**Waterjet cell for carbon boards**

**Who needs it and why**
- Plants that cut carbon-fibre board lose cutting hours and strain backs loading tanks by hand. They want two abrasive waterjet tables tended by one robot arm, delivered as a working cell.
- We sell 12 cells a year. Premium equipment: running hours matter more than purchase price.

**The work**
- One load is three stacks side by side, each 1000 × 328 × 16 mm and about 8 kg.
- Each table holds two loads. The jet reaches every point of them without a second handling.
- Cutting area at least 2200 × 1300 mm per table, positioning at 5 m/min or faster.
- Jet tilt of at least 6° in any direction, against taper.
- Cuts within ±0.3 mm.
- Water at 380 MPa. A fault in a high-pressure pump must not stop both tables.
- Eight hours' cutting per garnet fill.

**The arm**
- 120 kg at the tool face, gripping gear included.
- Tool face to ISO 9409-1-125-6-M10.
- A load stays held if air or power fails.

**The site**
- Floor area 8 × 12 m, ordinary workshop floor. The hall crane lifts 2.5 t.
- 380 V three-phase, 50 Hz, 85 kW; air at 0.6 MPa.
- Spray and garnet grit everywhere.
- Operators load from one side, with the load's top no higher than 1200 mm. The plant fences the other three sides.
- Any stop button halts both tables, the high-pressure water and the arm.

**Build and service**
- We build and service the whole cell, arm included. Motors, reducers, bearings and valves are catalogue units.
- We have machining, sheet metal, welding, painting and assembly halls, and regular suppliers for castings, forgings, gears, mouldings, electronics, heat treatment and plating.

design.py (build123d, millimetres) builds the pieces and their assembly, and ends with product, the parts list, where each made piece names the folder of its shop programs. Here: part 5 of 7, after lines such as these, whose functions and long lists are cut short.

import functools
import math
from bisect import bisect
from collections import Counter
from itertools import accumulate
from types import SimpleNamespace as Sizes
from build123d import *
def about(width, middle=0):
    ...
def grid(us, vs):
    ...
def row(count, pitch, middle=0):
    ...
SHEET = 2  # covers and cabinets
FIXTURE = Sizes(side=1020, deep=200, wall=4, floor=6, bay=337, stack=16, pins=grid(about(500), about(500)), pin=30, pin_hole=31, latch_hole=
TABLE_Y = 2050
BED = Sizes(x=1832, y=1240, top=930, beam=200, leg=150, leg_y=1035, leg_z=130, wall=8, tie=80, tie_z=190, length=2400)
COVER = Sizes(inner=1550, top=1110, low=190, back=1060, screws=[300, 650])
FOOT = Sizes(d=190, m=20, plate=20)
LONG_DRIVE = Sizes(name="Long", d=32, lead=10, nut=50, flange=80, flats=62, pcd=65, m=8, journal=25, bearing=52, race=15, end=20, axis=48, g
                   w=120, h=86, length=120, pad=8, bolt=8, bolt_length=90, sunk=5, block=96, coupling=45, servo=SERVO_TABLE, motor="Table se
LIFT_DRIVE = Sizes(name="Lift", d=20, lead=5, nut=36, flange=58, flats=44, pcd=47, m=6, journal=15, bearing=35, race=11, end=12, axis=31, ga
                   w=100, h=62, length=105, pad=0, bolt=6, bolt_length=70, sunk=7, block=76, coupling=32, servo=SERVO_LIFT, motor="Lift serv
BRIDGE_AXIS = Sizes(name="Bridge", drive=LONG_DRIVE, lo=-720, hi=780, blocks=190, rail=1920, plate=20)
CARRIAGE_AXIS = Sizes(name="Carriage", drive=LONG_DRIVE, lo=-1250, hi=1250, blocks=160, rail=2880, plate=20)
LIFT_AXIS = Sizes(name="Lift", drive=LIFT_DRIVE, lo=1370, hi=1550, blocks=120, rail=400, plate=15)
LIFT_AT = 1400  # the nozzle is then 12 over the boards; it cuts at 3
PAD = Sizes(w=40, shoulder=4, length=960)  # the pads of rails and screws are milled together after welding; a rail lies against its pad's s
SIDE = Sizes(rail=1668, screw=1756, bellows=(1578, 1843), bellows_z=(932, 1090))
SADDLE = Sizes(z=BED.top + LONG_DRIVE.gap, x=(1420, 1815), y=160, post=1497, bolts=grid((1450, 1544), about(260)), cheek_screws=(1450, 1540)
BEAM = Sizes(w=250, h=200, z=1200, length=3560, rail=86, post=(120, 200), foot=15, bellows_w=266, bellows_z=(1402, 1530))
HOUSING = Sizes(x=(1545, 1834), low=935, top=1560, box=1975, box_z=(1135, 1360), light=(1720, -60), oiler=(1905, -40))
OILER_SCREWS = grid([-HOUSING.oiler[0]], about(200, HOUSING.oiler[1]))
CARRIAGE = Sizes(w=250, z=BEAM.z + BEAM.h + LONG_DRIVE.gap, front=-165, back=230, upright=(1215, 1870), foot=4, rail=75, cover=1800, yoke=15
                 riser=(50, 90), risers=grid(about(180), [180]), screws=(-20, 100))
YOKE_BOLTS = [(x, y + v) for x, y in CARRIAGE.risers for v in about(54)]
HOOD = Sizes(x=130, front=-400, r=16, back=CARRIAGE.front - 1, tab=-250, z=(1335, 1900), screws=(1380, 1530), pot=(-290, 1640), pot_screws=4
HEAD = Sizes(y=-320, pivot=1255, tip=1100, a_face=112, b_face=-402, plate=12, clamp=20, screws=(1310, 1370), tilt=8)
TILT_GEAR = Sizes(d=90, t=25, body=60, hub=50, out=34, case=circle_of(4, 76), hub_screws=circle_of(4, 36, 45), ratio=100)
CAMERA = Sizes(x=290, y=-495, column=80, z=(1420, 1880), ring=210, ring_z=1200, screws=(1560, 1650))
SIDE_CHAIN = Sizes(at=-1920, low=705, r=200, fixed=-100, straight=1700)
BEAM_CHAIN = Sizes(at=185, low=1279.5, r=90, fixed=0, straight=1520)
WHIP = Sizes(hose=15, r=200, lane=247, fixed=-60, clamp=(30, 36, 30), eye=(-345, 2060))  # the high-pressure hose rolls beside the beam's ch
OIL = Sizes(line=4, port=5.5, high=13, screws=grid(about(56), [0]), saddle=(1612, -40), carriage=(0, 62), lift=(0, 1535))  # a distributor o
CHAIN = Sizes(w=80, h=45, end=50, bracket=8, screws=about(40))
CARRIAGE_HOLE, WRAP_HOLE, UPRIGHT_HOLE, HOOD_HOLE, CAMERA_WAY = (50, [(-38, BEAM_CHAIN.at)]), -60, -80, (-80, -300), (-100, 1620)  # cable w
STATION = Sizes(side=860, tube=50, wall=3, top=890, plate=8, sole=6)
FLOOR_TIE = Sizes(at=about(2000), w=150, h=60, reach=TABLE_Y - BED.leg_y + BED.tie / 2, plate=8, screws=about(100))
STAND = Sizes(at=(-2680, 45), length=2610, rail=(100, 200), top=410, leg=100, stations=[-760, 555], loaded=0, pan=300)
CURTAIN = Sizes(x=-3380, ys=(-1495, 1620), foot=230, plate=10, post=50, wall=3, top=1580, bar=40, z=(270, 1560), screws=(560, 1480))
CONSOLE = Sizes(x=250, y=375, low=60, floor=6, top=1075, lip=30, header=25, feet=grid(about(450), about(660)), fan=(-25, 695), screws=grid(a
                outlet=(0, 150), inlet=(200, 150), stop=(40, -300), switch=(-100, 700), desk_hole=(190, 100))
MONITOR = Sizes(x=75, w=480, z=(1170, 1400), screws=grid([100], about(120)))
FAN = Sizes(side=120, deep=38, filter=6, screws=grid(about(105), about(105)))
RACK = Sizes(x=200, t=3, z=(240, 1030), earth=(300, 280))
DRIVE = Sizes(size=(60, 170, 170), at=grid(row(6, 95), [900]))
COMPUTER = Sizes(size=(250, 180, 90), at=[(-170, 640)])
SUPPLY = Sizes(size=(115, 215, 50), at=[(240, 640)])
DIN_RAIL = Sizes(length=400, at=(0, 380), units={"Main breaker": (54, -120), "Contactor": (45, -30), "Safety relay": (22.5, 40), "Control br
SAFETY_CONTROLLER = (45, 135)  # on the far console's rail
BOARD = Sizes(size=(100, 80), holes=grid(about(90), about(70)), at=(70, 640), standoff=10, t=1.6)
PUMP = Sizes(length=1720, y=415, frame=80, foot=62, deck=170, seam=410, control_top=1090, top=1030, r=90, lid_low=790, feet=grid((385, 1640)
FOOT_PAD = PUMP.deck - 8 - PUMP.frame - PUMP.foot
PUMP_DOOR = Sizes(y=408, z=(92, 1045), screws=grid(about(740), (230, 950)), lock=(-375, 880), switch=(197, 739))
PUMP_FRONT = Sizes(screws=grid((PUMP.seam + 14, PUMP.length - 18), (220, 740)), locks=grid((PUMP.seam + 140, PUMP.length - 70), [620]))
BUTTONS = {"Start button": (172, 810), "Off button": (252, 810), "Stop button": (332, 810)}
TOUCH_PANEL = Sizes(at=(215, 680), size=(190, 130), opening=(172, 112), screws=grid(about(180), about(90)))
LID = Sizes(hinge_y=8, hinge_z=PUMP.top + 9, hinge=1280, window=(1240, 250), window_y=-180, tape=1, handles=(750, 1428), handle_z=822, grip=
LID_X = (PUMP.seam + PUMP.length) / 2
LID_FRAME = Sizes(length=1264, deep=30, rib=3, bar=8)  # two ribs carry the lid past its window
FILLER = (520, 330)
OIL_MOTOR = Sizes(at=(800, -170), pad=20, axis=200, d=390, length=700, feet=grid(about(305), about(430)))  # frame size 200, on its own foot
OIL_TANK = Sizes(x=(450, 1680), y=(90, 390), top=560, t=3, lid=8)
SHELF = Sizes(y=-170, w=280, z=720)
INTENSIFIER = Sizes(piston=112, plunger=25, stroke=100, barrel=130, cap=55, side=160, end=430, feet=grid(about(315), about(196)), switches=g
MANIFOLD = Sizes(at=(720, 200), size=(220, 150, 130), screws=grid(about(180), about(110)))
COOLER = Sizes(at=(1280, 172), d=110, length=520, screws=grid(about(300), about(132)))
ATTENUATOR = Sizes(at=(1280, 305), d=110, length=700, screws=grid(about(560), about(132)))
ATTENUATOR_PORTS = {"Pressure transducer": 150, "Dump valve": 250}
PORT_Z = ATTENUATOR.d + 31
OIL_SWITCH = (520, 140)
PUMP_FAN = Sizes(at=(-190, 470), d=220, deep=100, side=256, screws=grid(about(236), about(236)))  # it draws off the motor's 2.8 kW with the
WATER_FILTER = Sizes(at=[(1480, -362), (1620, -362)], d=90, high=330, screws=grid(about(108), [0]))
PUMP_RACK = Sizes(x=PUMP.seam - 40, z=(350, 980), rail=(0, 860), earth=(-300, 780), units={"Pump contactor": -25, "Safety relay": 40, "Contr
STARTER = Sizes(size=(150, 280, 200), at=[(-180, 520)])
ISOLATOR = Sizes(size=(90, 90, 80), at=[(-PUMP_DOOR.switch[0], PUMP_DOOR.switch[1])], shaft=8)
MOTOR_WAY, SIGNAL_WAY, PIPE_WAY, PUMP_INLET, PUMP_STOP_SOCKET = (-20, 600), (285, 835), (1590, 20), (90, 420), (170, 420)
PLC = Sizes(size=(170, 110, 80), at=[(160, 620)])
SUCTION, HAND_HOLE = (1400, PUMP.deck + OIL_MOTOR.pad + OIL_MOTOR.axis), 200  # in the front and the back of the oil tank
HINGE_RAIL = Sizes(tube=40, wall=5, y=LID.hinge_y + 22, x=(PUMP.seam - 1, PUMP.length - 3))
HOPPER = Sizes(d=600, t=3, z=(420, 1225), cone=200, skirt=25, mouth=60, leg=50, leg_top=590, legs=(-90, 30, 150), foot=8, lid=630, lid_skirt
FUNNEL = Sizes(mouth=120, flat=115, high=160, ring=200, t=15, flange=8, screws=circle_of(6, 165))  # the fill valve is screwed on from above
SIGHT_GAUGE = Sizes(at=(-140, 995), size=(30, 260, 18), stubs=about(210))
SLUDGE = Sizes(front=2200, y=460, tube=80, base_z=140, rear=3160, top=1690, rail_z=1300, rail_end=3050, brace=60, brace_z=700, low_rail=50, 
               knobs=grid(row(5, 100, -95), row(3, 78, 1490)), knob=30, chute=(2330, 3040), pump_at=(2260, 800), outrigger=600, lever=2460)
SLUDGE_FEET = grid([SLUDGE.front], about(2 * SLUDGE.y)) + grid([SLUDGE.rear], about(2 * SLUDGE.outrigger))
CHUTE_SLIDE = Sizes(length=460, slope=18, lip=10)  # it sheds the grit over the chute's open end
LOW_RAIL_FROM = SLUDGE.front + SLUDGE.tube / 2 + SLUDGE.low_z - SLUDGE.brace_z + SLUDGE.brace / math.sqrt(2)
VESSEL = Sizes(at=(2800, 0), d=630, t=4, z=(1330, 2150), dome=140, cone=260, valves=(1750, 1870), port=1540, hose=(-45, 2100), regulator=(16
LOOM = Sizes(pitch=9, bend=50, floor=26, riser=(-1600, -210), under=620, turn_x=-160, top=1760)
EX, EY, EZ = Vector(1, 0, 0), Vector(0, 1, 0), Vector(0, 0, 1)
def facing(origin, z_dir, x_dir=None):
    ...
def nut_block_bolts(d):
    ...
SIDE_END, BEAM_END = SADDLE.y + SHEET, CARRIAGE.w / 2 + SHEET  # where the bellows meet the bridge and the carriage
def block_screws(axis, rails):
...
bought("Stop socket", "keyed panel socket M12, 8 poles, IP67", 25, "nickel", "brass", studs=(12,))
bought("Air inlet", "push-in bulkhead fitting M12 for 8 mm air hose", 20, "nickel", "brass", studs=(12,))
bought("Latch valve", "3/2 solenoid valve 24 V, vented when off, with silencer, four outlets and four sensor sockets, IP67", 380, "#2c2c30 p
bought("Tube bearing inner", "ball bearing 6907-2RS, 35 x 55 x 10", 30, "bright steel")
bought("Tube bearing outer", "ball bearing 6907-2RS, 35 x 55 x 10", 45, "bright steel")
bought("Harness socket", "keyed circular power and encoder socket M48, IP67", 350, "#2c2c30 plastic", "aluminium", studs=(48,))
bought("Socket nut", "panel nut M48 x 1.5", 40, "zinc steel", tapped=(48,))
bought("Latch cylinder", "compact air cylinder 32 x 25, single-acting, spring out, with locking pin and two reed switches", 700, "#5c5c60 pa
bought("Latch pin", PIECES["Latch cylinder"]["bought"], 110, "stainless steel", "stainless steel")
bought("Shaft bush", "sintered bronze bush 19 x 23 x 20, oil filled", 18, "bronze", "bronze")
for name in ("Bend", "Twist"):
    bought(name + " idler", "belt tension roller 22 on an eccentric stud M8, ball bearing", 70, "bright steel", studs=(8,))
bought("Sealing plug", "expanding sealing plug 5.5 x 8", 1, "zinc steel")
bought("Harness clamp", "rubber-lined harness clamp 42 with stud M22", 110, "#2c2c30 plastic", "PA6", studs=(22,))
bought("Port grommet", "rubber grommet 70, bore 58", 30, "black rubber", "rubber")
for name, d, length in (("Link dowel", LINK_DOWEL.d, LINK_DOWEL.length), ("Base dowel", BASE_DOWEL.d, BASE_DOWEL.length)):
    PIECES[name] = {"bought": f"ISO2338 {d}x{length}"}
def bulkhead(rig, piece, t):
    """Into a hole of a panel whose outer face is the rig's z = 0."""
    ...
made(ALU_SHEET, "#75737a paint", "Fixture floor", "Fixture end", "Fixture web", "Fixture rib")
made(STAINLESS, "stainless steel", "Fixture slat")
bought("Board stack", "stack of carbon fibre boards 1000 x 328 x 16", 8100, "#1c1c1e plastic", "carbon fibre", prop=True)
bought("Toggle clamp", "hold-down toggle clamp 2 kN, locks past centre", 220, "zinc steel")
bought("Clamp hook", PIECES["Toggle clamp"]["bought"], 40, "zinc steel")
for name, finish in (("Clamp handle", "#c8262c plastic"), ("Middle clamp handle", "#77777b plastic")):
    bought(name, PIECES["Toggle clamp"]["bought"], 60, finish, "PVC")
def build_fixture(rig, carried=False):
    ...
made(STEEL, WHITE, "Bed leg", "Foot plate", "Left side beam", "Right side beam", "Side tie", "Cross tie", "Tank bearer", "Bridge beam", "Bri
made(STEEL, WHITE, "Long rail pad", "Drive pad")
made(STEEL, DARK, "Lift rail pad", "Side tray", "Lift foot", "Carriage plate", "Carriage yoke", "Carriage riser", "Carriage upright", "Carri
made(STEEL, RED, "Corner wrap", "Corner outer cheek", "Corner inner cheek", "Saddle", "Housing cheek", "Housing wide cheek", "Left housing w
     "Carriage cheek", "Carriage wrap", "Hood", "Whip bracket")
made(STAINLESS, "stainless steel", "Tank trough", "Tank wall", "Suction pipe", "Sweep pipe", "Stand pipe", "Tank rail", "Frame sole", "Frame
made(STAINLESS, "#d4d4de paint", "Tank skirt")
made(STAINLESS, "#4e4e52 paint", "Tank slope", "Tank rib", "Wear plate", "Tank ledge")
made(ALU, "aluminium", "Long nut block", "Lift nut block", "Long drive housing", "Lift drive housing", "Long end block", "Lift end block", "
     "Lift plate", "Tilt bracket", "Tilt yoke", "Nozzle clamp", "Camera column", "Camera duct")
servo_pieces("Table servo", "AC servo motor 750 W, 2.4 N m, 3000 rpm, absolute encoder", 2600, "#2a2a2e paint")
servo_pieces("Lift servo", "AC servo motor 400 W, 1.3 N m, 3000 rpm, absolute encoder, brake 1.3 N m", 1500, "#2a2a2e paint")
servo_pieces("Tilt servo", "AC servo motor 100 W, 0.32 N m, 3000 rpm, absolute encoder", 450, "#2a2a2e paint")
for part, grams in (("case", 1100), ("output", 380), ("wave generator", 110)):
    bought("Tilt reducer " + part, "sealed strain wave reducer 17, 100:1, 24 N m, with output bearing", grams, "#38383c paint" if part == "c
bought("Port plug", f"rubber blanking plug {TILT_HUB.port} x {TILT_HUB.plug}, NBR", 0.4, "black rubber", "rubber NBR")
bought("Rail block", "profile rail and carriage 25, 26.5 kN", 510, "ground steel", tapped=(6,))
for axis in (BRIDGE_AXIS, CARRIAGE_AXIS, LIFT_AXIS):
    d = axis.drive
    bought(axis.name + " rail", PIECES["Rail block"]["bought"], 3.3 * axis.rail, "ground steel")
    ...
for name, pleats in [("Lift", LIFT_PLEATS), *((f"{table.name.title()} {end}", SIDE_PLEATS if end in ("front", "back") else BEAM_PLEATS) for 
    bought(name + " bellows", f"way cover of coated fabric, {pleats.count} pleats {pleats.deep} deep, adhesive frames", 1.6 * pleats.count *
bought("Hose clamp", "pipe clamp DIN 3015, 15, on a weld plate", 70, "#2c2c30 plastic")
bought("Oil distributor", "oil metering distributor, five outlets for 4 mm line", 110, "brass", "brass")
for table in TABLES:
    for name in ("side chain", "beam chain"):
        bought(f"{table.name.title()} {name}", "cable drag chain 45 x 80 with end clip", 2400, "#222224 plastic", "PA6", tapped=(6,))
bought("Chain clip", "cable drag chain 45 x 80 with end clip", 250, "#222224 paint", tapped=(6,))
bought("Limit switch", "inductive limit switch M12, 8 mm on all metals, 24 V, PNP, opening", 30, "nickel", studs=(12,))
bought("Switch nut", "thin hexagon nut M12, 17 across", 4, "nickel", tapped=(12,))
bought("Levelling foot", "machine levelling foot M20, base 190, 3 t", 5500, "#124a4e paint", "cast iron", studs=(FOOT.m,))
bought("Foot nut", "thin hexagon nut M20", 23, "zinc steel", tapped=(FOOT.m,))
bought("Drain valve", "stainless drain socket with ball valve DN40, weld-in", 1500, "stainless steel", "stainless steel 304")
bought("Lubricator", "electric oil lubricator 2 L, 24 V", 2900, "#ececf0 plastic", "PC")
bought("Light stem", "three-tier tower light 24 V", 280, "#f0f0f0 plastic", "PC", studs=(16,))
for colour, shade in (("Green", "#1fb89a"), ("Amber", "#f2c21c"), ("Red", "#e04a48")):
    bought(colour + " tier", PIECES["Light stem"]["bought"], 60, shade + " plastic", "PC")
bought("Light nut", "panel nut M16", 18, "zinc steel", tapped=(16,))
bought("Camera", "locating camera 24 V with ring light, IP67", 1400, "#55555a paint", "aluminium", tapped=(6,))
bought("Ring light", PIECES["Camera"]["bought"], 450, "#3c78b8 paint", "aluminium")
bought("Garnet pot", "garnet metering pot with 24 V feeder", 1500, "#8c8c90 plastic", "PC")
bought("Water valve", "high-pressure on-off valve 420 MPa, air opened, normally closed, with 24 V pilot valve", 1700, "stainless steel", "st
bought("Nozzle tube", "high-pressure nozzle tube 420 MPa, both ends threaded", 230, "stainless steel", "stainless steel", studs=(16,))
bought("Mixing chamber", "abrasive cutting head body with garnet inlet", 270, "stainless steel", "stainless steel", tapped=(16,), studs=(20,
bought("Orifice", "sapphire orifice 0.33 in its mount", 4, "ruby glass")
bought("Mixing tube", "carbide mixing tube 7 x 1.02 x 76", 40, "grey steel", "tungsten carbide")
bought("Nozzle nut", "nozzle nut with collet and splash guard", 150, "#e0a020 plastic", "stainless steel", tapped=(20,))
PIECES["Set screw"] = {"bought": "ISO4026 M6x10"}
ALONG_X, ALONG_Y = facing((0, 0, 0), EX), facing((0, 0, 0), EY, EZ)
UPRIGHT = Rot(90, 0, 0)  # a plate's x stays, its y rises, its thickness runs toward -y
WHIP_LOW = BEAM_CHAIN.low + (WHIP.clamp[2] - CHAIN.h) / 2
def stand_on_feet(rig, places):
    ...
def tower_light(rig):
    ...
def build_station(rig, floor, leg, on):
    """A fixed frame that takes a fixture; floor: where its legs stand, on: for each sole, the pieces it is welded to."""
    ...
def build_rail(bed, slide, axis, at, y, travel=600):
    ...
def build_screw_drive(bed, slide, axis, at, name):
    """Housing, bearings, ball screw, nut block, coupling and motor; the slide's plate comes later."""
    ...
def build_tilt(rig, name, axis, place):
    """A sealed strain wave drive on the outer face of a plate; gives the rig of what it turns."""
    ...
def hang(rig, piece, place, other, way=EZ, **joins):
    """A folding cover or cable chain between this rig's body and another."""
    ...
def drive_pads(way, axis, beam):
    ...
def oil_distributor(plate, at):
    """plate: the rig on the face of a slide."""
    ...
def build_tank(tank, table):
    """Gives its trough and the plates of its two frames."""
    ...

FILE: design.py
def build_table(cell, table):
    site = cell.at(Rot(0, 0, table.turn) * Pos(0, -TABLE_Y, 0))
    bed, own = site.aside(), table.name.title()
    leg_x, tie_z = BED.x - BED.leg / 2, BED.tie_z + BED.tie / 2
    ends = [bed.at(Rot(0, 0, turn)) for turn in (0, 180)]
    legs, ties, beams = {}, [], {}
    for side, half, name in zip((1, -1), ends, ("Right", "Left")):
        for y in about(2 * BED.leg_y):
            plate = half.put("Foot plate", Pos(leg_x, y, BED.leg_z - FOOT.plate))
            legs[side, side * y] = half.put("Bed leg", Pos(leg_x, y, 0), weld=plate)
        pair = [legs[side, y] for y in about(2 * BED.leg_y)]
        ties.append(half.put("Side tie", Pos(leg_x, BED.leg / 2 - BED.leg_y, tie_z) * ALONG_Y, weld=pair))
        beams[side] = bed.put(name + " side beam", Pos(side * (BED.x - BED.beam / 2), 0, BED.top - BED.beam / 2), weld=pair)
        for y in row(BRIDGE_AXIS.rail // PAD.length, PAD.length, (BRIDGE_AXIS.lo + BRIDGE_AXIS.hi) / 2):
            bed.put("Long rail pad", Pos(side * SIDE.rail, y, BED.top) * Rot(0, 0, 90), weld=beams[side])
        drive_pads(bed.at(Pos(side * SIDE.screw, 0, BED.top) * Rot(0, 0, 90)), BRIDGE_AXIS, beams[side])
    bearers = [bed.put("Cross tie", Pos(0, y, tie_z), -EZ, weld=[legs[1, y], legs[-1, y]]) for y in about(2 * BED.leg_y)]
    bearers += [bed.put("Tank bearer", Pos(BED.tie / 2 - leg_x, y, tie_z) * ALONG_X, -EZ, weld=ties) for y in about(700)]
    tray = bed.put("Side tray", way=-EX, weld=beams[-1])
    bed.earth_stud((BED.tie / 2 - leg_x, LOOM.riser[1] - 80, tie_z), EX, ties[1])
    bed.put("Chain box", weld=tray)
    tank = bed.aside()
    trough, nests = build_tank(tank, table)
    bed.fit(tank, "tank", EZ, 900)
    JOINS.extend([trough, bearer, "weld"] for bearer in bearers[:2])  # stainless to mild steel, with 309L filler
    for half in ends:
        half.put("Tank skirt", way=-EY, weld=trough)
    stand_on_feet(bed, [(x, y, BED.leg_z - FOOT.plate) for x, y in grid(about(2 * leg_x), about(2 * BED.leg_y))])
    bed.grommet((SIDE_CHAIN.at, LOOM.riser[1], SIDE_CHAIN.low - CHAIN.h / 2 - 3), -EZ, tray)
    floor = build_fixture(bed.at(Pos(table.frames[table.loaded], table.frames_y, STATION.top + FIXTURE.deep) * Rot(0, 0, 90)))
    JOINS.append([floor, nests[table.loaded], "rests"])

    # Bridge, driven on both sides
    at = table.bridge
    bridge = bed.joint(table.name + " bridge", "slide", EY, (BRIDGE_AXIS.lo - at, BRIDGE_AXIS.hi - at), (SIDE.rail, at, SADDLE.z)).at(Pos(0, at, 0))
    guides, nut_screws = saddle_screws()
    for side, name in ((1, "right"), (-1, "left")):
        way = bed.at(Pos(side * SIDE.screw, 0, BED.top) * Rot(0, 0, 90))
        build_rail(way, bridge, BRIDGE_AXIS, at, side * (SIDE.screw - SIDE.rail))
        by = build_screw_drive(way, bridge, BRIDGE_AXIS, at, f"{table.name} {name} bridge screw")
        half = bridge.at(Rot(0, 0, 90 - 90 * side))
        half.put("Saddle", Pos(0, 0, SADDLE.z))
        half.screws(6, 30, "+Z", SADDLE.z + BRIDGE_AXIS.plate, guides)
        half.screws(8, 35, "+Z", SADDLE.z + BRIDGE_AXIS.plate, nut_screws)
        oil_distributor(half.at(Pos(0, 0, SADDLE.z + BRIDGE_AXIS.plate)), OIL.saddle)
    DRIVES.append({"joint": bridge.body, "by": by, "rated": 1350, "peak": 4000, "speed": 100})
    frame, foot_z = bridge.aside(), SADDLE.z + BRIDGE_AXIS.plate
    beam = frame.put("Bridge beam", Pos(0, 0, BEAM.z + BEAM.h / 2))
    for turn in (0, 180):
        half = frame.at(Rot(0, 0, turn))
        post = half.put("Bridge post", Pos(SADDLE.post, 0, foot_z + BEAM.foot), -EZ, weld=beam)
        half.put("Post foot", Pos(0, 0, foot_z), -EZ, weld=post)
        for x in row(CARRIAGE_AXIS.rail // PAD.length, PAD.length):
            half.put("Long rail pad", Pos(x, BEAM.rail, BEAM.z + BEAM.h), weld=beam)
    drive_pads(frame.at(Pos(0, 0, BEAM.z + BEAM.h) * Rot(0, 0, 180)), CARRIAGE_AXIS, beam)
    frame.put("Hose clamp", Pos(WHIP.fixed, WHIP.lane, BEAM_CHAIN.low - CHAIN.h / 2), travel=60, weld=frame.put("Beam tray", way=EY, weld=beam))
    bridge.fit(frame, "bridge")
    for turn in (0, 180):
        bridge.at(Rot(0, 0, turn)).screws(12, 35, "+Z", foot_z + BEAM.foot, SADDLE.bolts)

    # Carriage, its motor in the left housing
    at = table.carriage
    carriage = bridge.joint(table.name + " carriage", "slide", -EX, (CARRIAGE_AXIS.lo + at, CARRIAGE_AXIS.hi + at), (at, BEAM.rail, CARRIAGE.z)).at(Pos(at, 0, 0))
    way = bridge.at(Pos(0, 0, BEAM.z + BEAM.h) * Rot(0, 0, 180))
    for y in about(2 * BEAM.rail):
        build_rail(way, carriage, CARRIAGE_AXIS, -at, y)
    DRIVES.append({"joint": carriage.body, "by": build_screw_drive(way, carriage, CARRIAGE_AXIS, -at, table.name + " carriage screw"), "rated": 1350, "peak": 4000, "speed": 100})
    chain = hang(bridge, own + " beam chain", Pos(0, BEAM_CHAIN.at, 0), carriage)
    bridge.screws(6, 10, "-Z", BEAM_CHAIN.low - CHAIN.h / 2 - 3, [(BEAM_CHAIN.fixed + 25, BEAM_CHAIN.at + v) for v in CHAIN.screws], button=True)
    carriage.put("Chain clip", Pos(0, BEAM_CHAIN.at, CARRIAGE.z), clamp=chain)  # a chain's end clip is pinned to its last link
    carriage.put("Carriage plate", Pos(0, 0, CARRIAGE.z))
    top = CARRIAGE.z + CARRIAGE_AXIS.plate
    carriage.screws(6, 30, "+Z", top, block_screws(CARRIAGE_AXIS, about(2 * BEAM.rail)))
    carriage.screws(8, 35, "+Z", top, nut_block_bolts(LONG_DRIVE))
    carriage.screws(6, 25, "+Z", top, [(25, BEAM_CHAIN.at + v) for v in CHAIN.screws])
    oil_distributor(carriage.at(Pos(0, 0, top)), OIL.carriage)
    frame = carriage.aside()
    yoke = frame.put("Carriage yoke", Pos(0, 0, CARRIAGE.yoke))
    for x, y in CARRIAGE.risers:
        frame.put("Carriage riser", Pos(x, y, top), -EZ, weld=yoke)
    top = CARRIAGE.yoke + CARRIAGE_AXIS.plate
    upright = frame.put("Carriage upright", Pos(0, CARRIAGE.front + CARRIAGE_AXIS.plate, 0) * UPRIGHT, -EY, weld=yoke)
    frame.put("Carriage gusset", Pos(-5, CARRIAGE.front + CARRIAGE_AXIS.plate, top) * ALONG_X, weld=[yoke, upright])
    frame.put("Camera arm", way=EX, weld=upright)
    foot = frame.put("Lift foot", Pos(0, 0, CARRIAGE.upright[0] - CARRIAGE.foot), -EZ, 40, weld=upright)
    way = frame.at(facing((0, CARRIAGE.front, 0), -EY, EZ))
    for y in about(2 * CARRIAGE.rail):
        way.put("Lift rail pad", Pos((LIFT_AXIS.lo + LIFT_AXIS.hi) / 2, y, 0), weld=upright)
    carriage.fit(frame, "carriage")
    carriage.screws(10, 70, "+Z", top, YOKE_BOLTS)

    # Lift and tilting head
    lift = carriage.joint(table.name + " lift", "slide", EZ, (LIFT_AXIS.lo - LIFT_AT, LIFT_AXIS.hi - LIFT_AT), (CARRIAGE.rail, LIFT_FACE, LIFT_AT))
    way = carriage.at(facing((0, CARRIAGE.front, 0), -EY, EZ))
    for y in about(2 * CARRIAGE.rail):
        build_rail(way, lift, LIFT_AXIS, LIFT_AT, y, 200)
    DRIVES.append({"joint": lift.body, "by": build_screw_drive(way, lift, LIFT_AXIS, LIFT_AT, table.name + " lift screw"), "rated": 1400, "peak": 4200, "speed": 84, "brake": True})
    bellows = hang(way, "Lift bellows", Pos(CARRIAGE.upright[0], 0, 0), lift, glue=foot)
    slide = lift.aside()
    JOINS.append([bellows, slide.put("Lift plate", Pos(0, LIFT_FACE, 0) * UPRIGHT), "glue"])
    oil_distributor(slide.at(Pos(0, LIFT_FACE - LIFT_AXIS.plate, 0) * UPRIGHT), OIL.lift)
    slide.put("Tilt bracket", Pos(0, HEAD.y, HEAD.pivot), -EY)
    slide.screws(6, 25, "+Y", LIFT_FACE, grid([HEAD.a_face - HEAD.plate / 2], (1300, 1400)))
    tilt_a = build_tilt(slide.at(Pos(0, HEAD.y, HEAD.pivot)), table.name + " tilt A", -EX, facing((HEAD.a_face, 0, 0), -EX, -EY))
    tilt_a.put("Tilt yoke", way=-EX, travel=300)
    tilt_a.screws(5, 20, "-X", YOKE.x - HEAD.plate, TILT_GEAR.hub_screws)
    tilt_b = build_tilt(tilt_a, table.name + " tilt B", EY, facing((0, YOKE.y, 0), EY, -EX))
    tilt_b.put("Nozzle clamp", way=EY, travel=30)
    tilt_b.screws(5, 80, "+Y", HEAD.clamp, TILT_GEAR.hub_screws)
    tilt_b.put("Nozzle tube")
    tilt_b.put("Set screw", facing((-18, 0, 0), -EX), -EX, 60)
    jet = tilt_b.aside()
    jet.put("Mixing chamber")
    jet.put("Orifice", Pos(0, 0, CHAMBER.seat))
    tube = jet.put("Mixing tube", Pos(0, 0, HEAD.tip - HEAD.pivot), -EZ)
    jet.put("Nozzle nut", way=-EZ, press=tube)  # a collet in the nut grips the tube
    tilt_b.fit(jet, "cutting head", -EZ, 60)
    lift.fit(slide, "lift slide", -EY)
    lift.screws(6, 25, "-Y", LIFT_FACE - LIFT_AXIS.plate, [(v, LIFT_AT + u) for u, v in block_screws(LIFT_AXIS, about(2 * CARRIAGE.rail)) + nut_block_bolts(LIFT_DRIVE)])
    Rig(tilt_b.frame, tilt_b.body, lift.steps).put("Water valve")
    FLOWS.append({"of": "water", "bar": 3800, "in": tilt_b.point(14, 0, 112), "out": tilt_b.point(0, 0, CHAMBER.seat + 0.5), "bore": 0.33})
    TOOLS.append({"on": tube, "at": tilt_b.point(0, 0, HEAD.tip - HEAD.pivot), "payload_kg": 2})

    # Covers, camera, lights and chains
    cover = lift.aside()
    hood = cover.put("Hood")
    cover.put("Hood cap", Pos(0, 0, HOOD.z[1] - SHEET), weld=hood)
    cover.put("Whip bracket", way=EX, weld=hood)
    cover.put("Garnet pot", Pos(-HOOD.x, *HOOD.pot), -EX)
    cover.screws(5, 16, "-X", -HOOD.x - 4, grid([HOOD.pot[0]], about(HOOD.pot_screws, HOOD.pot[1])), button=True)
    cover.nuts(5, "+X", SHEET - HOOD.x, grid([HOOD.pot[0]], about(HOOD.pot_screws, HOOD.pot[1])))
    lift.fit(cover, "hood", EZ, 700)
    for sign in "+-":
        lift.screws(5, 12, sign + "X", HOOD.x * int(sign + "1"), grid([LIFT_FACE - LIFT_AXIS.plate / 2], HOOD.screws), button=True)
    camera = carriage.aside().at(Pos(CAMERA.x + CAMERA.column / 2, CAMERA.y, 0))
    column = camera.put("Camera column")
    camera.nuts(6, "+X", 4 - CAMERA.column / 2, grid([0], CAMERA.screws), clinch=column)
    camera.put("Camera duct", Pos(CAMERA.column / 2, 0, CAMERA.z[1] - 35) * ALONG_X, EX, weld=column)
    camera.step([camera.copy("Camera"), camera.copy("Ring light", Pos(0, 0, CAMERA.ring_z))], -EZ)
    camera.screws(6, 12, "+X", CAMERA.column / 2, grid([0], (1440, 1480)), button=True)
    carriage.fit(camera, "camera", EX)
    carriage.screws(6, 16, "-X", CAMERA.x - 6, grid([CAMERA.y], CAMERA.screws))
    cover = carriage.aside()
    wrap = cover.put("Carriage wrap")
    cheeks = [cover.put("Carriage cheek", Pos(x, 0, 0) * ALONG_X, way, weld=wrap) for x, way in ((CARRIAGE.w / 2, EX), (-CARRIAGE.w / 2 - SHEET, -EX))]
    cover.put("Hose clamp", facing((0, CARRIAGE.back + SHEET, WHIP_LOW + 2 * WHIP.r), EY), EY, 60, weld=wrap)
    carriage.fit(cover, "carriage cover", EZ, 500)
    for sign in "+-":
        carriage.screws(6, 12, sign + "X", (CARRIAGE.w / 2 + SHEET) * int(sign + "1"), grid(CARRIAGE.screws, [CARRIAGE.yoke + 10]), button=True)
    chain = hang(bed, own + " side chain", Pos(SIDE_CHAIN.at, 0, 0) * Rot(0, 0, 90), bridge)
    bed.screws(6, 10, "-Z", SIDE_CHAIN.low - CHAIN.h / 2 - 3, [(SIDE_CHAIN.at + u, SIDE_CHAIN.fixed + 25) for u in CHAIN.screws], button=True)
    bridge.put("Chain clip", Pos(SIDE_CHAIN.at, 0, HOUSING.box_z[0] + 0.5) * Rot(0, 0, 90), clamp=chain)
    faces = {}
    for side, name, cheek in zip((1, -1), ("Right", "Left"), cheeks):
        cover = bridge.aside()
        half = cover.at(Rot(0, 0, 90 - 90 * side))
        wrap = half.put(name + " housing wrap")
        faces[side, -side] = half.put("Housing cheek", Pos(0, -SADDLE.y, 0) * UPRIGHT, -EY, weld=wrap)
        faces[side, side] = half.put("Housing cheek" if side > 0 else "Housing wide cheek", Pos(0, SADDLE.y + SHEET, 0) * UPRIGHT, EY, weld=wrap)
        if side < 0:
            cover.grommet((-HOUSING.x[1], WRAP_HOLE, BEAM_CHAIN.low), -EX, wrap)
            cover.grommet((SIDE_CHAIN.at, WRAP_HOLE, HOUSING.box_z[0] + 2.5), EZ, cover.put("Housing box", way=-EX, weld=wrap))
            cover.put("Lubricator", Pos(-HOUSING.oiler[0], HOUSING.oiler[1], HOUSING.box_z[1]))
            cover.screws(5, 16, "+Z", HOUSING.box_z[1] + 4, OILER_SCREWS, button=True)
            cover.nuts(5, "-Z", HOUSING.box_z[1] - SHEET, OILER_SCREWS)
            lamp = cover.at(Pos(-HOUSING.light[0], HOUSING.light[1], HOUSING.top))
            tower_light(lamp)
            lamp.put("Light nut", Pos(0, 0, -SHEET), -EZ, 700)
        bridge.fit(cover, "end housing", EZ, 700)
        for sign in "+-":
            bridge.screws(6, 12, sign + "Y", (SADDLE.y + SHEET) * int(sign + "1"), grid([side * x for x in SADDLE.cheek_screws], [SADDLE.z + BRIDGE_AXIS.plate / 2]), button=True)
        hang(bridge, f"{own} {name.lower()} bellows", Pos(table.carriage, 0, 0) * Rot(0, 0, 90 - 90 * side) * Pos(BEAM_END, 0, 0), carriage, glue=[cheek, wrap])
    bridge.screws(6, 10, "+Z", HOUSING.box_z[0] + 2.5, [(SIDE_CHAIN.at + u, 25) for u in CHAIN.screws], button=True)
    for half, end, name in zip(ends, (-1, 1), ("front", "back")):
        for side in (1, -1):
            cover = half.aside()
            wrap = cover.put("Corner wrap", Pos(side * (BED.x + COVER.inner + SHEET) / 2, 0, 0))
            cover.put("Corner outer cheek", Pos(side * (BED.x + SHEET / 2), 0, 0), EX * side, weld=wrap)
            cover.put("Corner inner cheek", Pos(side * (COVER.inner + SHEET / 2), 0, 0), -EX * side, weld=wrap)
            half.fit(cover, "corner cover", -EY)
            half.screws(6, 12, "+X" if side > 0 else "-X", side * (BED.x + SHEET), grid([-BED.leg_y], COVER.screws), button=True)
            way = -side * end
            start = min(end * COVER.back, table.bridge + end * SIDE_END, key=lambda y: -way * y)
            hang(bed, f"{own} {name} bellows", Pos(way * sum(SIDE.bellows) / 2, start, 0) * Rot(0, 0, -90 * way), bridge, glue=[faces[way, end], wrap])
    site.fit(bed, "table", EZ, 3000)
    return Sizes(bed=site, bridge=bridge, carriage=carriage, lift=lift, tilt_a=tilt_a, tilt_b=tilt_b)


made(STEEL, "#b4b4bc paint", "Stand rail", "Stand cross rail", "Stand leg", "Stand foot plate", "Stand pan", "Floor tie", "Tie bracket")
made(STAINLESS, "stainless steel", "Stand post")
made(STEEL, GREY, "Curtain foot", "Curtain post", "Post cap")
for end in ("sender", "receiver"):
    bought("Curtain " + end, f"safety light curtain {end}, type 4, 1290 high, 24 V", 2000, "#e8c414 paint", "aluminium", tapped=(6,))


def build_stand(cell):
    site = cell.at(Pos(*STAND.at, 0))
    frame, (w, h), reach = site.aside(), STAND.rail, (STATION.side - STATION.tube) / 2
    z, end = STAND.top - h / 2, (STAND.length - w) / 2
    rails = [frame.put("Stand rail", Pos(-reach, -STAND.length / 2, z) * ALONG_Y * Rot(0, 0, 90))]
    ties = [frame.put("Stand cross rail", Pos(w / 2 - reach, y, z) * ALONG_X, weld=rails[0]) for y in about(2 * end)]
    rails.append(frame.put("Stand rail", Pos(reach, -STAND.length / 2, z) * ALONG_Y * Rot(0, 0, 90), weld=ties))
    frame.put("Stand pan", Pos(0, 0, STAND.pan), weld=rails)
    feet = grid(about(2 * reach), about(2 * end))
    for k, (x, y) in enumerate(feet):
        leg = frame.put("Stand leg", Pos(x, y, BED.leg_z), -EZ, weld=rails[k // 2])
        frame.put("Stand foot plate", Pos(x, y, BED.leg_z - FOOT.plate), -EZ, weld=leg)
    nests = [build_station(frame.at(Pos(0, y, 0)), STAND.top, "Stand post", (rails[:1], rails[1:])) for y in STAND.stations]
    stand_on_feet(frame, [(x, y, BED.leg_z - FOOT.plate) for x, y in feet])
    site.fit(frame, "stand", -EX, 1500)
    JOINS.append([build_fixture(site.at(Pos(0, STAND.stations[STAND.loaded], STATION.top + FIXTURE.deep))), nests[STAND.loaded], "rests"])
    for y, turn, end in zip(CURTAIN.ys, (0, 180), ("sender", "receiver")):
        site = cell.at(Pos(CURTAIN.x, y, 0) * Rot(0, 0, turn))
        post = site.aside()
        MOUNTED.append(foot := post.put("Curtain foot"))
        tube = post.put("Curtain post", weld=foot)
        post.put("Post cap", Pos(0, 0, CURTAIN.top), weld=tube)
        post.put("Curtain " + end, way=EY)
        post.screws(6, 12, "-Y", CURTAIN.post / 2 - CURTAIN.wall, grid([0], CURTAIN.screws), button=True, travel=80)
        if turn:
            tower_light(post.at(Pos(0, 0, CURTAIN.top + CURTAIN.plate)))
        site.fit(post, "curtain post", -EX, 500)


def build_floor_ties(cell):
    """Laid before the tables are set down on either side."""
    for x in FLOOR_TIE.at:
        tie = cell.at(Pos(x, 0, 0)).aside()
        MOUNTED.append(tube := tie.put("Floor tie", Pos(0, 0, FLOOR_TIE.h / 2)))
        for turn in (0, 180):
            tie.at(Rot(0, 0, turn)).put("Tie bracket", Pos(0, -FLOOR_TIE.reach, 0) * UPRIGHT, EZ, weld=tube)
        cell.fit(tie, "floor tie")


def screw_floor_ties(cell):
    for turn in (0, 180):
        cell.at(Rot(0, 0, turn)).screws(8, 16, "-Y", -FLOOR_TIE.reach - FLOOR_TIE.plate, grid([x + u for x in FLOOR_TIE.at for u in FLOOR_TIE.screws], [BED.tie_z + BED.tie / 2]))


made(STEEL, RED, "Console shell", "Console floor", "Console header", "Console top", "Console rack")
made(STEEL, "#d4606a paint", "Console door")
made(STEEL, DARK, "Visor", "Visor cheek")
made("FR4", "green", "Interface board")
bought("Mains inlet", "keyed power inlet M48, 380 V three-phase with neutral and earth, 100 A", 350, "#2c2c30 plastic", "aluminium", studs=(48,))
bought("Servo drive", "AC servo drive 230 V, 750 W, 5 A, 15 A peak, with safe torque off and brake output", 1500, "#26262a plastic", "PC")
bought("CNC computer", "fanless CNC computer with five-axis motion card, 24 V 60 W", 3600, "aluminium", "aluminium")
bought("Power supply", "power supply 230 V to 24 V, 10 A", 1000, "zinc steel")
bought("DIN rail", "top-hat rail EN 60715 35 x 7.5, 400 long", 130, "zinc steel")
bought("Main breaker", "circuit breaker, three poles, 25 A", 350, "#e8e8e8 plastic", "PA6")
bought("Control breaker", "circuit breaker, one pole, 6 A", 120, "#e8e8e8 plastic", "PA6")
bought("Contactor", "contactor, three poles, 25 A, coil 24 V", 380, "#55565a plastic", "PA6")
bought("Safety relay", "two-channel safety relay 24 V, four safe contacts", 180, "#e8c414 plastic", "PA6")
bought("Safety controller", "safety controller 24 V, six two-channel inputs, six two-channel outputs, PL e", 350, "#e8c414 plastic", "PA6")
bought("Main switch", "main switch, three poles, 32 A, centre mounting, with lockable handle", 190, "#55565a plastic", "PA6", tapped=(22,))
bought("Switch handle", "main switch handle 22, red on yellow, takes three padlocks", 80, "#e8c414 plastic", "PA6", studs=(22,))
bought("Desk gland", "split rubber cable gland 30 for three cables, IP54", 8, "black rubber", "rubber")
bought("Standoff", "hexagon standoff M3 x 10, male and female", 2, "brass", "brass", tapped=(3,), studs=(3,))
bought("Cabinet fan", "filter fan 120, 24 V 6 W, with finger guard and mat, IP54", 310, "#b8b8bc plastic", "PBT", tapped=(4,))
bought("Console foot", "rubber-soled foot 50, M10", 190, "#2a2a2c paint", studs=(10,))
bought("Stop button", "emergency stop button 22, mushroom 40, two opening contacts", 70, "#c01820 plastic", "PA6", studs=(22,))
bought("Start button", "push button 22, green, one closing contact", 40, "#1c5a4c plastic", "PA6", studs=(22,))
bought("Off button", "push button 22, red, one opening contact", 40, "#b01820 plastic", "PA6", studs=(22,))

bought("Panel lock", "quarter-turn panel lock 22", 70, "#4a4a4e paint", "zinc", studs=(22,))
bought("Fitting nut", "panel nut M22", 14, "zinc steel", tapped=(22,))
bought("Monitor", "industrial monitor 20 inch, 24 V 25 W, on its foot", 4200, "#18181a plastic", "ABS", tapped=(5,))
bought("Screen", PIECES["Monitor"]["bought"], 450, "#8cc4ec plastic", "glass")
bought("Desk mat", "rubber mat 180 x 700 x 3", 450, "#14181c rubber", "rubber")
bought("Keyboard", "USB keyboard", 800, "#3c3c40 plastic", "ABS")
bought("Mouse", "USB mouse", 110, "#55565a plastic", "ABS")


def panel_fitting(rig, piece, t=SHEET):
    """Into a hole of a panel whose outer face is the rig's z = 0."""
    rig.put(piece, travel=80)
    rig.put("Fitting nut", Pos(0, 0, -t), -EZ, 120)


def mains_inlet(rig):
    rig.put("Mains inlet", travel=80)
    rig.put("Socket nut", Pos(0, 0, -SHEET), -EZ, 80)


def panel_units(rack, piece, unit):
    rack.step([rack.copy(piece, Pos(*at, 0)) for at in unit.at], EZ, 60)
    rack.screws(5, 8, "+Z", 3, unit_screws(unit), button=True)


def din_rail(rack, at, units):
    rail = rack.put("DIN rail", Pos(*at, 0), travel=60)
    rack.screws(5, 8, "+Z", 1, din_screws(at), button=True)
    for piece, u in units:
        rack.put(piece, Pos(at[0] + u, at[1], 0), travel=40, snap=rail)


def build_console(cell, at, master):
    site = cell.at(Pos(*at, 0))
    box, front = site.aside(), -CONSOLE.x
    floor = box.put("Console floor", Pos(0, 0, CONSOLE.low))
    shell = box.put("Console shell", weld=floor)
    box.nuts(5, "+X", front + 2 * SHEET, CONSOLE.screws, clinch=shell)
    panel = box.aside()
    sheet = panel.put("Console rack", weld=shell)
    panel.nuts(5, "+X", RACK.x + RACK.t, rack_screws(), clinch=sheet)
    panel.earth_stud((RACK.x, *RACK.earth), -EX, sheet)
    box.fit(panel, "console rack", EZ, 900)
    header = box.put("Console header", Pos(front + CONSOLE.header, SHEET - CONSOLE.y, CONSOLE.top - SHEET - CONSOLE.header / 2) * ALONG_Y, weld=shell)
    top = box.put("Console top", Pos(0, 0, CONSOLE.top - SHEET), weld=[shell, header])
    visor = box.aside()
    wrap = visor.put("Visor")
    for y, way in ((SHEET - CONSOLE.y, -EY), (CONSOLE.y, EY)):
        JOINS.append([visor.put("Visor cheek", Pos(0, y, 0) * UPRIGHT, way, weld=wrap), top, "weld"])
    box.fit(visor, "visor")
    box.step(feet := [box.copy("Console foot", Pos(x, y, 0)) for x, y in CONSOLE.feet], -EZ, 60)
    box.nuts(10, "+Z", CONSOLE.low + CONSOLE.floor, CONSOLE.feet)
    MOUNTED.extend(feet)
    box.grommet((CONSOLE.x, *CONSOLE.outlet), EX, shell)
    mains_inlet(box.at(facing((CONSOLE.x, *CONSOLE.inlet), EX)))
    rack = box.at(facing((RACK.x, 0, 0), -EX, -EY))
    for piece, unit in (("Servo drive", DRIVE), ("CNC computer", COMPUTER), ("Power supply", SUPPLY)):
        panel_units(rack, piece, unit)
    din_rail(rack, DIN_RAIL.at, [(piece, u) for piece, (_, u) in DIN_RAIL.units.items()] + [("Safety controller", SAFETY_CONTROLLER[1])] * master)
    switch = box.at(facing((CONSOLE.switch[0], CONSOLE.y, CONSOLE.switch[1]), EY))
    switch.put("Switch handle", travel=60)
    switch.put("Main switch", Pos(0, 0, -SHEET), -EZ, 40)
    board = rack.at(Pos(*BOARD.at, 0))
    board.step([board.copy("Standoff", Pos(u, v, 0)) for u, v in BOARD.holes], EZ, 30)
    board.put("Interface board", Pos(0, 0, BOARD.standoff), travel=60)
    board.screws(3, 6, "+Z", BOARD.standoff + BOARD.t, BOARD.holes)
    fan = box.at(facing((CONSOLE.fan[0], SHEET - CONSOLE.y, CONSOLE.fan[1]), EY))
    box.steps.append({"put": [fan.copy("Cabinet fan")], "path": [[0, 60, 0], [-400, 0, 0]]})
    fan.screws(4, 16, "-Z", -SHEET, FAN.screws)
    box.put("Desk gland", Pos(*CONSOLE.desk_hole, CONSOLE.top), travel=10, press=top)
    panel_fitting(box.at(Pos(*CONSOLE.stop, CONSOLE.top)), "Stop button")
    box.step([box.copy("Monitor"), box.copy("Screen")], -EX, 400)
    box.screws(5, 12, "-Z", CONSOLE.top - SHEET, MONITOR.screws, button=True)
    box.round_the_corner(EZ * -45, EX * -500)
    door = box.aside()
    door.earth_stud((front + SHEET, *RACK.earth), EX, door.put("Console door", Pos(front, 0, 0) * ALONG_X))
    panel_fitting(door.at(facing((front, *CONSOLE.lock), -EX)), "Panel lock")
    box.fit(door, "console door", -EX, 100)
    box.screws(5, 8, "-X", front, CONSOLE.screws, button=True)
    mat = box.put("Desk mat", Pos(0, 0, CONSOLE.top), travel=20, glue=top)
    box.put("Keyboard", Pos(-140, 30, CONSOLE.top + 3), travel=20, rests=mat)
    box.put("Mouse", Pos(-130, -275, CONSOLE.top + 3), travel=20, rests=mat)
    site.fit(box, "console", -EX, 800)
    return site


made(STEEL, "#4c4e50 paint", "Pump rail", "Pump cross rail", "Pump deck", "Foot pad", "Motor pad", "Hinge rail", "Oil trough", "Oil tank back", "Oil tank end", "Oil tank lid", "Intensifier shelf")
made(STEEL, WHITE, "Control wrap", "Control outer wall", "Control inner wall", "Pump rack", "Pump back", "Pump end", "Panel stile", "Pump front", "Pump lid", "Lid rib", "Hinge bar")
made(STEEL, "#6c6c72 paint", "Control door")
made("acrylic", "#86868e plastic", "Lid window")
bought("Pump foot", "rubber-soled foot 90, M16", 900, "#1c1c1e paint", studs=(16,))
bought("Oil pump unit", "induction motor 380 V, 37 kW, with coupling and variable piston pump 21 MPa", 290000, "#2f5f9a paint", "cast iron")
bought("Manifold", "oil manifold with directional valve 24 V, relief valves and accumulator", 26000, "#2f5f9a paint")
bought("Oil cooler", "shell and tube oil cooler 12 kW", 12000, "#2f5f9a paint")
bought("Attenuator", "high-pressure attenuator 420 MPa, 1 L, with bleed valve and two ports", 46000, "stainless steel", "stainless steel", tapped=(16,))
bought("Water filter", "water filter housing with cartridge", 1900, "#3c78b8 plastic", "PP", tapped=(12,))
bought("Filler cap", "oil filler and breather M20", 60, "#1c1c1e plastic", "PA6", studs=(20,))
bought("Intensifier body", "double-acting intensifier cylinder 20:1, 420 MPa, 3.7 L/min, with check valves", 85000, "stainless steel", "stainless steel", tapped=(12,))
bought("Intensifier piston", PIECES["Intensifier body"]["bought"], 6000, "#f0ece0 ceramic")
bought("Soft starter", "soft starter 380 V, 37 kW, 75 A, with overload relay and bypass contactor", 7000, "#26262a plastic", "PC")
bought("Pump PLC", "PLC with its 24 V supply, 16 inputs and 12 outputs", 900, "#8c8c90 plastic", "PC")
bought("Pump breaker", "moulded-case circuit breaker and main switch, three poles, 100 A, with shaft for a door handle", 1300, "#e8e8e8 plastic", "PA6")
bought("Pump fan", "filter fan 230 V, 70 W, 700 m3/h, IP54, guarded on both sides", 2600, "#b8b8bc plastic", "ABS")
bought("Stroke switch", "inductive switch M12 for 50 MPa, 24 V, PNP", 50, "stainless steel", "stainless steel", studs=(12,))
bought("Dump valve", "high-pressure dump valve 420 MPa, normally open, held shut by oil through its 24 V pilot valve", 2400, "stainless steel", "stainless steel", studs=(16,))
bought("Pressure transducer", "pressure transducer 500 MPa, 24 V, 4 to 20 mA", 260, "stainless steel", "stainless steel", studs=(16,))
bought("Water switch", "pressure switch 0.2 MPa, 24 V", 90, "brass", "brass", studs=(12,))
bought("Oil switch", "oil level and temperature switch M20, 60 C, 24 V", 260, "brass", "brass", studs=(20,))
bought("Touch panel", "touch panel 7 inch, 24 V", 700, "#6c6870 plastic", "ABS", tapped=(4,))
bought("Cleaning cover", "tank cleaning cover 200 with gasket, clamping yoke and bolt", 2200, "aluminium", "aluminium")
bought("Cover gasket", PIECES["Cleaning cover"]["bought"], 50, "black rubber", "rubber NBR")
bought("Pump contactor", "contactor, three poles, 80 A AC-3, coil 24 V", 900, "#26262a plastic", "PA6")
bought("Window tape", "double-sided acrylic foam tape 12 x 1", 25, "#38383c rubber", "foam")
bought("Suction strainer", "suction strainer 150 L/min, 125 micron, with bulkhead fitting M48", 900, "zinc steel", studs=(48,))
bought("Lid handle", "bow handle 120, M6", 70, "#38383c plastic", "PA6", tapped=(6,))
for leaf in ("Fixed", "Moving"):
    bought(leaf + " hinge leaf", "continuous torque hinge 1280 long, 30 N m, stops at 90 degrees", 1000, "#222228 paint")


def build_pump(cell, at, name):
    site = cell.at(Pos(*at, 0))
    box, y, z = site.aside(), PUMP.y - PUMP.frame / 2, PUMP.deck - 8 - PUMP.frame / 2
    deck = box.put("Pump deck", Pos(0, 0, PUMP.deck - 8))
    for side in (1, -1):
        rail = box.put("Pump rail", Pos(0, side * y, z), -EZ, weld=deck)
        for foot in (p for p in PUMP.feet if p[1] * side > 0):
            box.put("Foot pad", Pos(*foot, PUMP.foot), -EZ, weld=rail)
    for x in (PUMP.frame / 2, OIL_MOTOR.at[0], PUMP.length - PUMP.frame / 2):
        box.put("Pump cross rail", Pos(x, PUMP.frame / 2 - y, z) * ALONG_Y, -EZ, weld=deck)
    trough = box.put("Oil trough", weld=deck)
    back = box.put("Oil tank back", Pos(0, OIL_TANK.y[1], 0) * UPRIGHT, weld=trough)
    for x, way in ((OIL_TANK.x[0] - OIL_TANK.t, -EX), (OIL_TANK.x[1], EX)):
        box.put("Oil tank end", Pos(x, 0, 0) * ALONG_X, way, weld=trough)
    box.put("Oil tank lid", Pos(0, 0, OIL_TANK.top), weld=trough)
    inner = box.put("Control inner wall", Pos(PUMP.seam - 4, 0, 0) * ALONG_X, weld=deck)
    outer = box.put("Control outer wall", ALONG_X, weld=deck)
    box.nuts(5, "+X", 3, PUMP_DOOR.screws, clinch=outer)
    control = box.aside()
    wrap = control.put("Control wrap")
    panel = control.put("Pump rack", way=EX, weld=wrap)
    control.nuts(5, "+X", PUMP_RACK.x + 3, pump_rack_screws(), clinch=panel)
    control.earth_stud((PUMP_RACK.x, *PUMP_RACK.earth), -EX, panel)
    box.fit(control, "control wrap", EZ, 1100)
    JOINS.extend([[wrap, inner, "weld"], [wrap, outer, "weld"]])
    end = box.put("Pump end", Pos(PUMP.length - 3, 0, 0) * ALONG_X, weld=deck)
    box.put("Intensifier shelf", weld=[inner, end])
    for v in sorted({v for _, v in OIL_MOTOR.feet}):
        box.put("Motor pad", Pos(OIL_MOTOR.at[0], OIL_MOTOR.at[1] + v, PUMP.deck), travel=40, weld=deck)
    box.put("Hinge rail", Pos(0, HINGE_RAIL.y, PUMP.top - SHEET - HINGE_RAIL.tube / 2), weld=[inner, end])
    for x, y in grid(sorted({x for x, _ in PUMP_FRONT.screws}), (SHEET + 6 - PUMP.y, PUMP.y - SHEET)):
        box.put("Panel stile", Pos(x, y, 0) * UPRIGHT, travel=900, weld=inner if x < LID_X else end)
    suction = box.at(facing((SUCTION[0], OIL_TANK.y[0] + OIL_TANK.t, SUCTION[1]), EY))
    suction.put("Suction strainer", travel=350)
    suction.put("Socket nut", Pos(0, 0, -OIL_TANK.t), -EZ, 40)
    hand_hole = box.at(facing((SUCTION[0], OIL_TANK.y[1], SUCTION[1]), EY))
    hand_hole.step(cover := [hand_hole.copy("Cleaning cover"), hand_hole.copy("Cover gasket")], EZ, 40)
    JOINS.append([cover[1], back, "press"])  # a yoke inside the tank draws the cover onto its gasket
    box.step(feet := [box.copy("Pump foot", Pos(x, y, 0)) for x, y in PUMP.feet], -EZ, 60)
    MOUNTED.extend(feet)
    fan = box.at(facing((PUMP.length, *PUMP_FAN.at), EX))
    fan.put("Pump fan", travel=150)
    fan.screws(5, 16, "+Z", 4, PUMP_FAN.screws, button=True)
    fan.nuts(5, "-Z", -3, PUMP_FAN.screws)
    motor = box.at(Pos(*OIL_MOTOR.at, PUMP.deck + OIL_MOTOR.pad))
    motor.put("Oil pump unit", way=-EY, travel=600)
    motor.screws(16, 40, "+Z", 24, OIL_MOTOR.feet)
    motor.round_the_corner(EZ * 620, EY * -700)
    for piece, unit, flange, length in (("Attenuator", ATTENUATOR, 6, 16), ("Oil cooler", COOLER, 6, 16), ("Manifold", MANIFOLD, 12, 25)):
        on_lid = box.at(Pos(*unit.at, OIL_TANK.top + OIL_TANK.lid))
        on_lid.put(piece)
        on_lid.screws(8, length, "+Z", flange, unit.screws)
    lid = OIL_TANK.top + OIL_TANK.lid
    box.put("Filler cap", Pos(*FILLER, lid), travel=60)
    box.put("Oil switch", Pos(*OIL_SWITCH, lid), travel=200)
    for piece, x in ATTENUATOR_PORTS.items():
        box.put(piece, Pos(ATTENUATOR.at[0] + x, ATTENUATOR.at[1], lid + PORT_Z), travel=40)
    for place in WATER_FILTER.at:
        base = box.at(Pos(*place, PUMP.deck))
        base.put("Water filter", way=-EY, travel=200)
        base.screws(6, 10, "+Z", 4, WATER_FILTER.screws, button=True)
    base.put("Water switch", Pos(0, 0, WATER_FILTER.high), travel=40)
    ram = box.at(Pos(LID_X, SHELF.y, SHELF.z + INTENSIFIER.side / 2))
    by = [ram.copy("Intensifier body"), ram.joint(name + " intensifier", "slide", EX, about(INTENSIFIER.stroke)).copy("Intensifier piston")]
    ram.step(by)
    ram.screws(10, 35, "+Z", 12 - INTENSIFIER.side / 2, INTENSIFIER.feet)
    ram.nuts(10, "-Z", -6 - INTENSIFIER.side / 2, INTENSIFIER.feet)
    ram.round_the_corner(EZ * -24, EX * 180, EZ * -41, EY * -700)
    ram.step([ram.copy("Stroke switch", Pos(*at, INTENSIFIER.boss)) for at in INTENSIFIER.switches], EZ, 40)
    DRIVES.append({"joint": name + " intensifier", "by": by, "rated": 185000, "peak": 196000, "speed": 130})
    for way in (MOTOR_WAY, SIGNAL_WAY):
        box.grommet((PUMP_RACK.x, *way), -EX, panel)
        box.grommet((PUMP.seam - 1, *way), EX, inner)
    mains_inlet(box.at(facing((PUMP_INLET[0], PUMP.y, PUMP_INLET[1]), EY)))
    bulkhead(box.at(facing((PUMP_STOP_SOCKET[0], PUMP.y, PUMP_STOP_SOCKET[1]), EY)), "Stop socket", SHEET)
    rack = box.at(facing((PUMP_RACK.x, 0, 0), -EX, -EY))
    panel_units(rack, "Soft starter", STARTER)
    panel_units(rack, "Pump PLC", PLC)
    panel_units(rack, "Pump breaker", ISOLATOR)
    din_rail(rack, PUMP_RACK.rail, PUMP_RACK.units.items())
    front = box.at(facing((0, -PUMP.y, 0), -EY))
    for piece, place in BUTTONS.items():
        panel_fitting(front.at(Pos(*place, 0)), piece)
    panel = front.at(Pos(*TOUCH_PANEL.at, 0))
    panel.put("Touch panel", travel=80)
    panel.screws(4, 8, "-Z", -SHEET, TOUCH_PANEL.screws, button=True, travel=120)
    door, face = box.aside(), -SHEET
    door.earth_stud((0, *PUMP_RACK.earth), EX, door.put("Control door", Pos(face, 0, 0) * ALONG_X))
    panel_fitting(door.at(facing((face, *PUMP_DOOR.lock), -EX)), "Panel lock")
    panel_fitting(door.at(facing((face, *PUMP_DOOR.switch), -EX)), "Switch handle")
    box.fit(door, "control door", -EX, 100)
    box.screws(5, 8, "-X", face, PUMP_DOOR.screws, button=True)
    door = front.aside()
    door.put("Pump front", Pos(0, 0, -SHEET))
    for place in PUMP_FRONT.locks:
        panel_fitting(door.at(Pos(*place, 0)), "Panel lock")
    front.fit(door, "front panel", EZ, 100)
    front.screws(5, 8, "+Z", 0, PUMP_FRONT.screws, button=True)
    box.put("Pump back", way=EY)
    box.screws(5, 8, "+Y", PUMP.y, PUMP_FRONT.screws, button=True)
    pin = (LID_X, LID.hinge_y, LID.hinge_z)
    hood = box.joint(name + " lid", "hinge", -EX, (0, 90), pin)
    joint, cover = JOINTS[-1], hood.aside()
    sheet = cover.put("Pump lid")
    bar = cover.put("Hinge bar", Pos(LID_X, 0, PUMP.top - SHEET - LID_FRAME.bar), -EZ, weld=sheet)
    for x, way in ((LID_X - LID_FRAME.length / 2 - LID_FRAME.rib, -EX), (LID_X + LID_FRAME.length / 2, EX)):
        cover.put("Lid rib", Pos(x, 0, 0) * ALONG_X, way, weld=[sheet, bar])
    tape = cover.put("Window tape", Pos(LID_X, LID.window_y, PUMP.top), glue=sheet)
    cover.put("Lid window", Pos(LID_X, LID.window_y, PUMP.top + LID.tape), glue=tape)
    for x in LID.handles:
        grip = cover.at(facing((x, -PUMP.y, LID.handle_z), -EY))
        grip.put("Lid handle")
        grip.screws(6, 12, "-Z", -SHEET, grid(about(LID.grip), [0]), button=True)
    hood.fit(cover, "pump lid")
    joint["holds_by"] = leaves = [box.copy("Fixed hinge leaf", Pos(*pin)), hood.copy("Moving hinge leaf", Pos(*pin))]
    box.step(leaves)
    for rig, side in ((box, 1), (hood, -1)):
        rig.screws(5, 12, "+Z", PUMP.top + 3, grid([LID_X + x for x in LID.screws], [LID.hinge_y + side * 19]), button=True)
    site.fit(box, "pump", EZ, 1500)
    return site


made(STEEL, WHITE, "Hopper shell", "Hopper cone", "Hopper funnel", "Valve ring", "Hopper leg", "Hopper foot", "Sludge base rail", "Sludge cross rail", "Sludge rear rail", "Sludge post", "Sludge top rail", "Sludge brace", "Sludge low rail",
     "Sludge panel", "Vessel shell", "Vessel dome", "Vessel cone", "Pump bracket")
made(STEEL, "#b42c30 paint", "Hopper lid")
made(STEEL, "#6a5054 paint", "Hopper handle")
made(STEEL, "#626266 paint", "Vessel deck", "Sludge chute", "Chute slide")
bought("Mouth valve", "weld-in valve DN32, air operated", 2400, "#d8d8dc paint")
bought("Plain socket", "weld-in hose socket DN32, plain", 600, "#d8d8dc paint")
bought("Side socket", "weld-in hose socket DN32 with non-return valve", 2000, "#d8d8dc paint")
bought("Fill valve", "pop-up fill valve DN60 with flange and gasket, shut by the pot's own air", 2900, "zinc steel")
bought("Garnet valve", "weld-in garnet outlet DN32 with hand valve and tail for 8 mm hose", 2400, "#d8d8dc paint")
bought("Safety valve", "safety valve DN15, opens at 0.4 MPa, on a weld-in socket", 300, "brass")
bought("Sight gauge", "level sight gauge 260, 1 MPa, on two weld-in stubs", 700, "#4a66b8 plastic")
bought("Sludge foot", "rubber-soled foot 130, M16", 2200, "#124a4e paint", studs=(16,))
bought("Ball valve", "weld-in ball valve DN20", 600, "#d8d8dc paint")
bought("Valve lever", PIECES["Ball valve"]["bought"], 200, "#c8262c paint")
bought("Air regulator", "air filter regulator 0.3 MPa with gauge, shut-off and a take-off at line pressure, on a weld-in socket", 700, "#2a2a2e plastic", "aluminium")
bought("Sludge regulator", "air filter regulator with gauge, on a weld-in socket", 700, "#4a9ad0 plastic", "aluminium")
bought("Valve bank", "bank of 15 hand valves for air", 9000, "#1c1c20 paint", "aluminium", tapped=(5,))
bought("Diaphragm pump", "air-driven diaphragm slurry pump DN40", 17000, "#5c7c8c paint", "aluminium")
bought("Dump lever valve", "hand valve with lever, opens the vessel's mouth", 1500, "#55555a paint")


def on_shell(rig, d, angle, z):
    return rig.at(Rot(0, 0, angle) * facing((d / 2, 0, z), EX))


def ball_valve(rig, shell):
    # Of this and the other weld-in fittings only the socket is welded; the body is screwed on after painting
    rig.step(parts := [rig.copy("Ball valve"), rig.copy("Valve lever")], EZ, 60)
    JOINS.append([parts[0], shell, "weld"])


def build_hopper(cell, at):
    site, (low, high) = cell.at(Pos(*at, 0)), HOPPER.z
    tank = site.aside()
    shell = tank.put("Hopper shell")
    bottom = tank.aside().at(Pos(0, 0, low - HOPPER.cone))
    cone = bottom.put("Hopper cone")
    bottom.put("Garnet valve", facing((0, 0, -HOPPER.t), -EZ), -EZ, 60, weld=cone)
    tank.fit(bottom, "hopper cone", -EZ, 450)
    top = tank.aside().at(Pos(0, 0, high - 40 - HOPPER.skirt - FUNNEL.high))
    funnel = top.put("Hopper funnel")
    top.put("Valve ring", weld=funnel)
    tank.fit(top, "hopper funnel", EZ, 450)
    JOINS.extend([[cone, shell, "weld"], [funnel, shell, "weld"]])
    for angle in HOPPER.legs:
        side = tank.at(Rot(0, 0, angle) * Pos((HOPPER.d + HOPPER.leg) / 2, 0, 0))
        leg = side.put("Hopper leg", facing((0, 0, HOPPER.foot), EY, EZ), EX, weld=shell)
        MOUNTED.append(side.put("Hopper foot", way=-EZ, weld=leg))
    ball_valve(on_shell(tank, HOPPER.d, *HOPPER.vent), shell)
    for piece, place in (("Air regulator", HOPPER.regulator), ("Safety valve", HOPPER.relief), ("Sight gauge", SIGHT_GAUGE.at)):
        on_shell(tank, HOPPER.d, *place).put(piece, travel=60, weld=shell)
    valve = Rig(top.frame * Pos(0, 0, FUNNEL.t), tank.body, tank.steps)
    valve.put("Fill valve")
    valve.screws(8, 16, "+Z", FUNNEL.flange, FUNNEL.screws)
    site.fit(tank, "hopper", EX, 900)
    cover = site.aside()
    lid = cover.put("Hopper lid", facing((0, 0, high), -EZ), rests=shell)
    cover.put("Hopper handle", Pos(0, 0, high + SHEET), weld=lid)
    site.fit(cover, "hopper lid")
    return site


def build_sludge_unit(cell):
    s, half = SLUDGE, SLUDGE.tube / 2
    frame, inner = cell.aside(), SLUDGE.y - half
    rear = frame.put("Sludge rear rail", Pos(s.rear, 0, s.base_z))
    bases, posts, tops = [], [], []
    for y in about(2 * s.y):
        bases.append(frame.put("Sludge base rail", Pos(s.front - half, y, s.base_z), weld=rear))
        posts.append(frame.put("Sludge post", Pos(s.front, y, s.base_z + half), weld=bases[-1]))
        tops.append(frame.put("Sludge top rail", Pos(s.front + half, y, s.rail_z), weld=posts[-1]))
        brace = frame.put("Sludge brace", Pos(s.front + half, y, s.brace_z) * UPRIGHT * Rot(0, 0, 45), EY, weld=[posts[-1], tops[-1]])
        frame.put("Sludge low rail", Pos(LOW_RAIL_FROM, y, s.low_z) * UPRIGHT, EY, weld=brace)
    frame.put("Sludge cross rail", Pos(s.front, -inner, s.base_z) * ALONG_Y, -EZ, weld=bases)
    frame.put("Pump bracket", Pos(*s.pump_at, s.base_z + half), EY, weld=bases[1])
    chute = frame.put("Sludge chute", way=EX, travel=1000, weld=tops)
    frame.put("Chute slide", Pos(s.chute[1], 0, s.low_z + CHUTE_SLIDE.lip) * Rot(0, CHUTE_SLIDE.slope, 0), EZ, 500, weld=chute)
    frame.put("Sludge panel", way=-EX, weld=posts)
    tank = frame.aside().at(Pos(*VESSEL.at, 0))
    deck = tank.put("Vessel deck", Pos(0, 0, VESSEL.z[0] - 8))
    shell = tank.put("Vessel shell", weld=deck)
    low = VESSEL.z[0] - VESSEL.cone
    cone = tank.put("Vessel cone", Pos(0, 0, low), -EZ, weld=shell)
    tank.put("Mouth valve", facing((0, 0, low - VESSEL.t), -EZ), -EZ, 60, weld=cone)
    dome = tank.put("Vessel dome", facing((0, 0, VESSEL.z[1] + VESSEL.dome), -EZ), weld=shell)
    tank.put("Plain socket", Pos(0, 0, VESSEL.z[1] + VESSEL.dome + VESSEL.t), travel=60, weld=dome)
    for z in VESSEL.valves:
        ball_valve(on_shell(tank, VESSEL.d, -90, z), shell)
    for piece, place in (("Side socket", (-90, VESSEL.port)), ("Plain socket", VESSEL.hose)):
        on_shell(tank, VESSEL.d, *place).put(piece, travel=60, weld=shell)
    on_shell(tank, VESSEL.d, *VESSEL.regulator).put("Sludge regulator", travel=60, weld=shell)
    frame.fit(tank, "vessel", EZ, 900)
    JOINS.extend([deck, top, "weld"] for top in tops)
    for (x, y), rail, turn in zip(SLUDGE_FEET, [*bases, rear, rear], (0, 0, 90, 90)):
        frame.put("Foot pad", Pos(x, y, s.base_z - half - FOOT_PAD) * Rot(0, 0, turn), -EZ, 60, weld=rail)
    frame.step(feet := [frame.copy("Sludge foot", Pos(x, y, 0)) for x, y in SLUDGE_FEET], -EZ, 60)
    MOUNTED.extend(feet)
    frame.put("Valve bank", way=EX, travel=120)
    frame.screws(5, 12, "-X", s.front - half - SHEET, BANK_SCREWS, button=True)
    pump = frame.at(Pos(*s.pump_at, s.base_z + half + 10))
    pump.put("Diaphragm pump")
    pump.screws(8, 16, "+Z", 8, DIAPHRAGM_FEET)
    lever = frame.at(Pos(s.lever, s.y, s.rail_z + half))
    lever.put("Dump lever valve")
    lever.screws(5, 12, "+Z", 5, grid(about(90), [0]), button=True)
    cell.fit(frame, "sludge unit", EX, 1500)
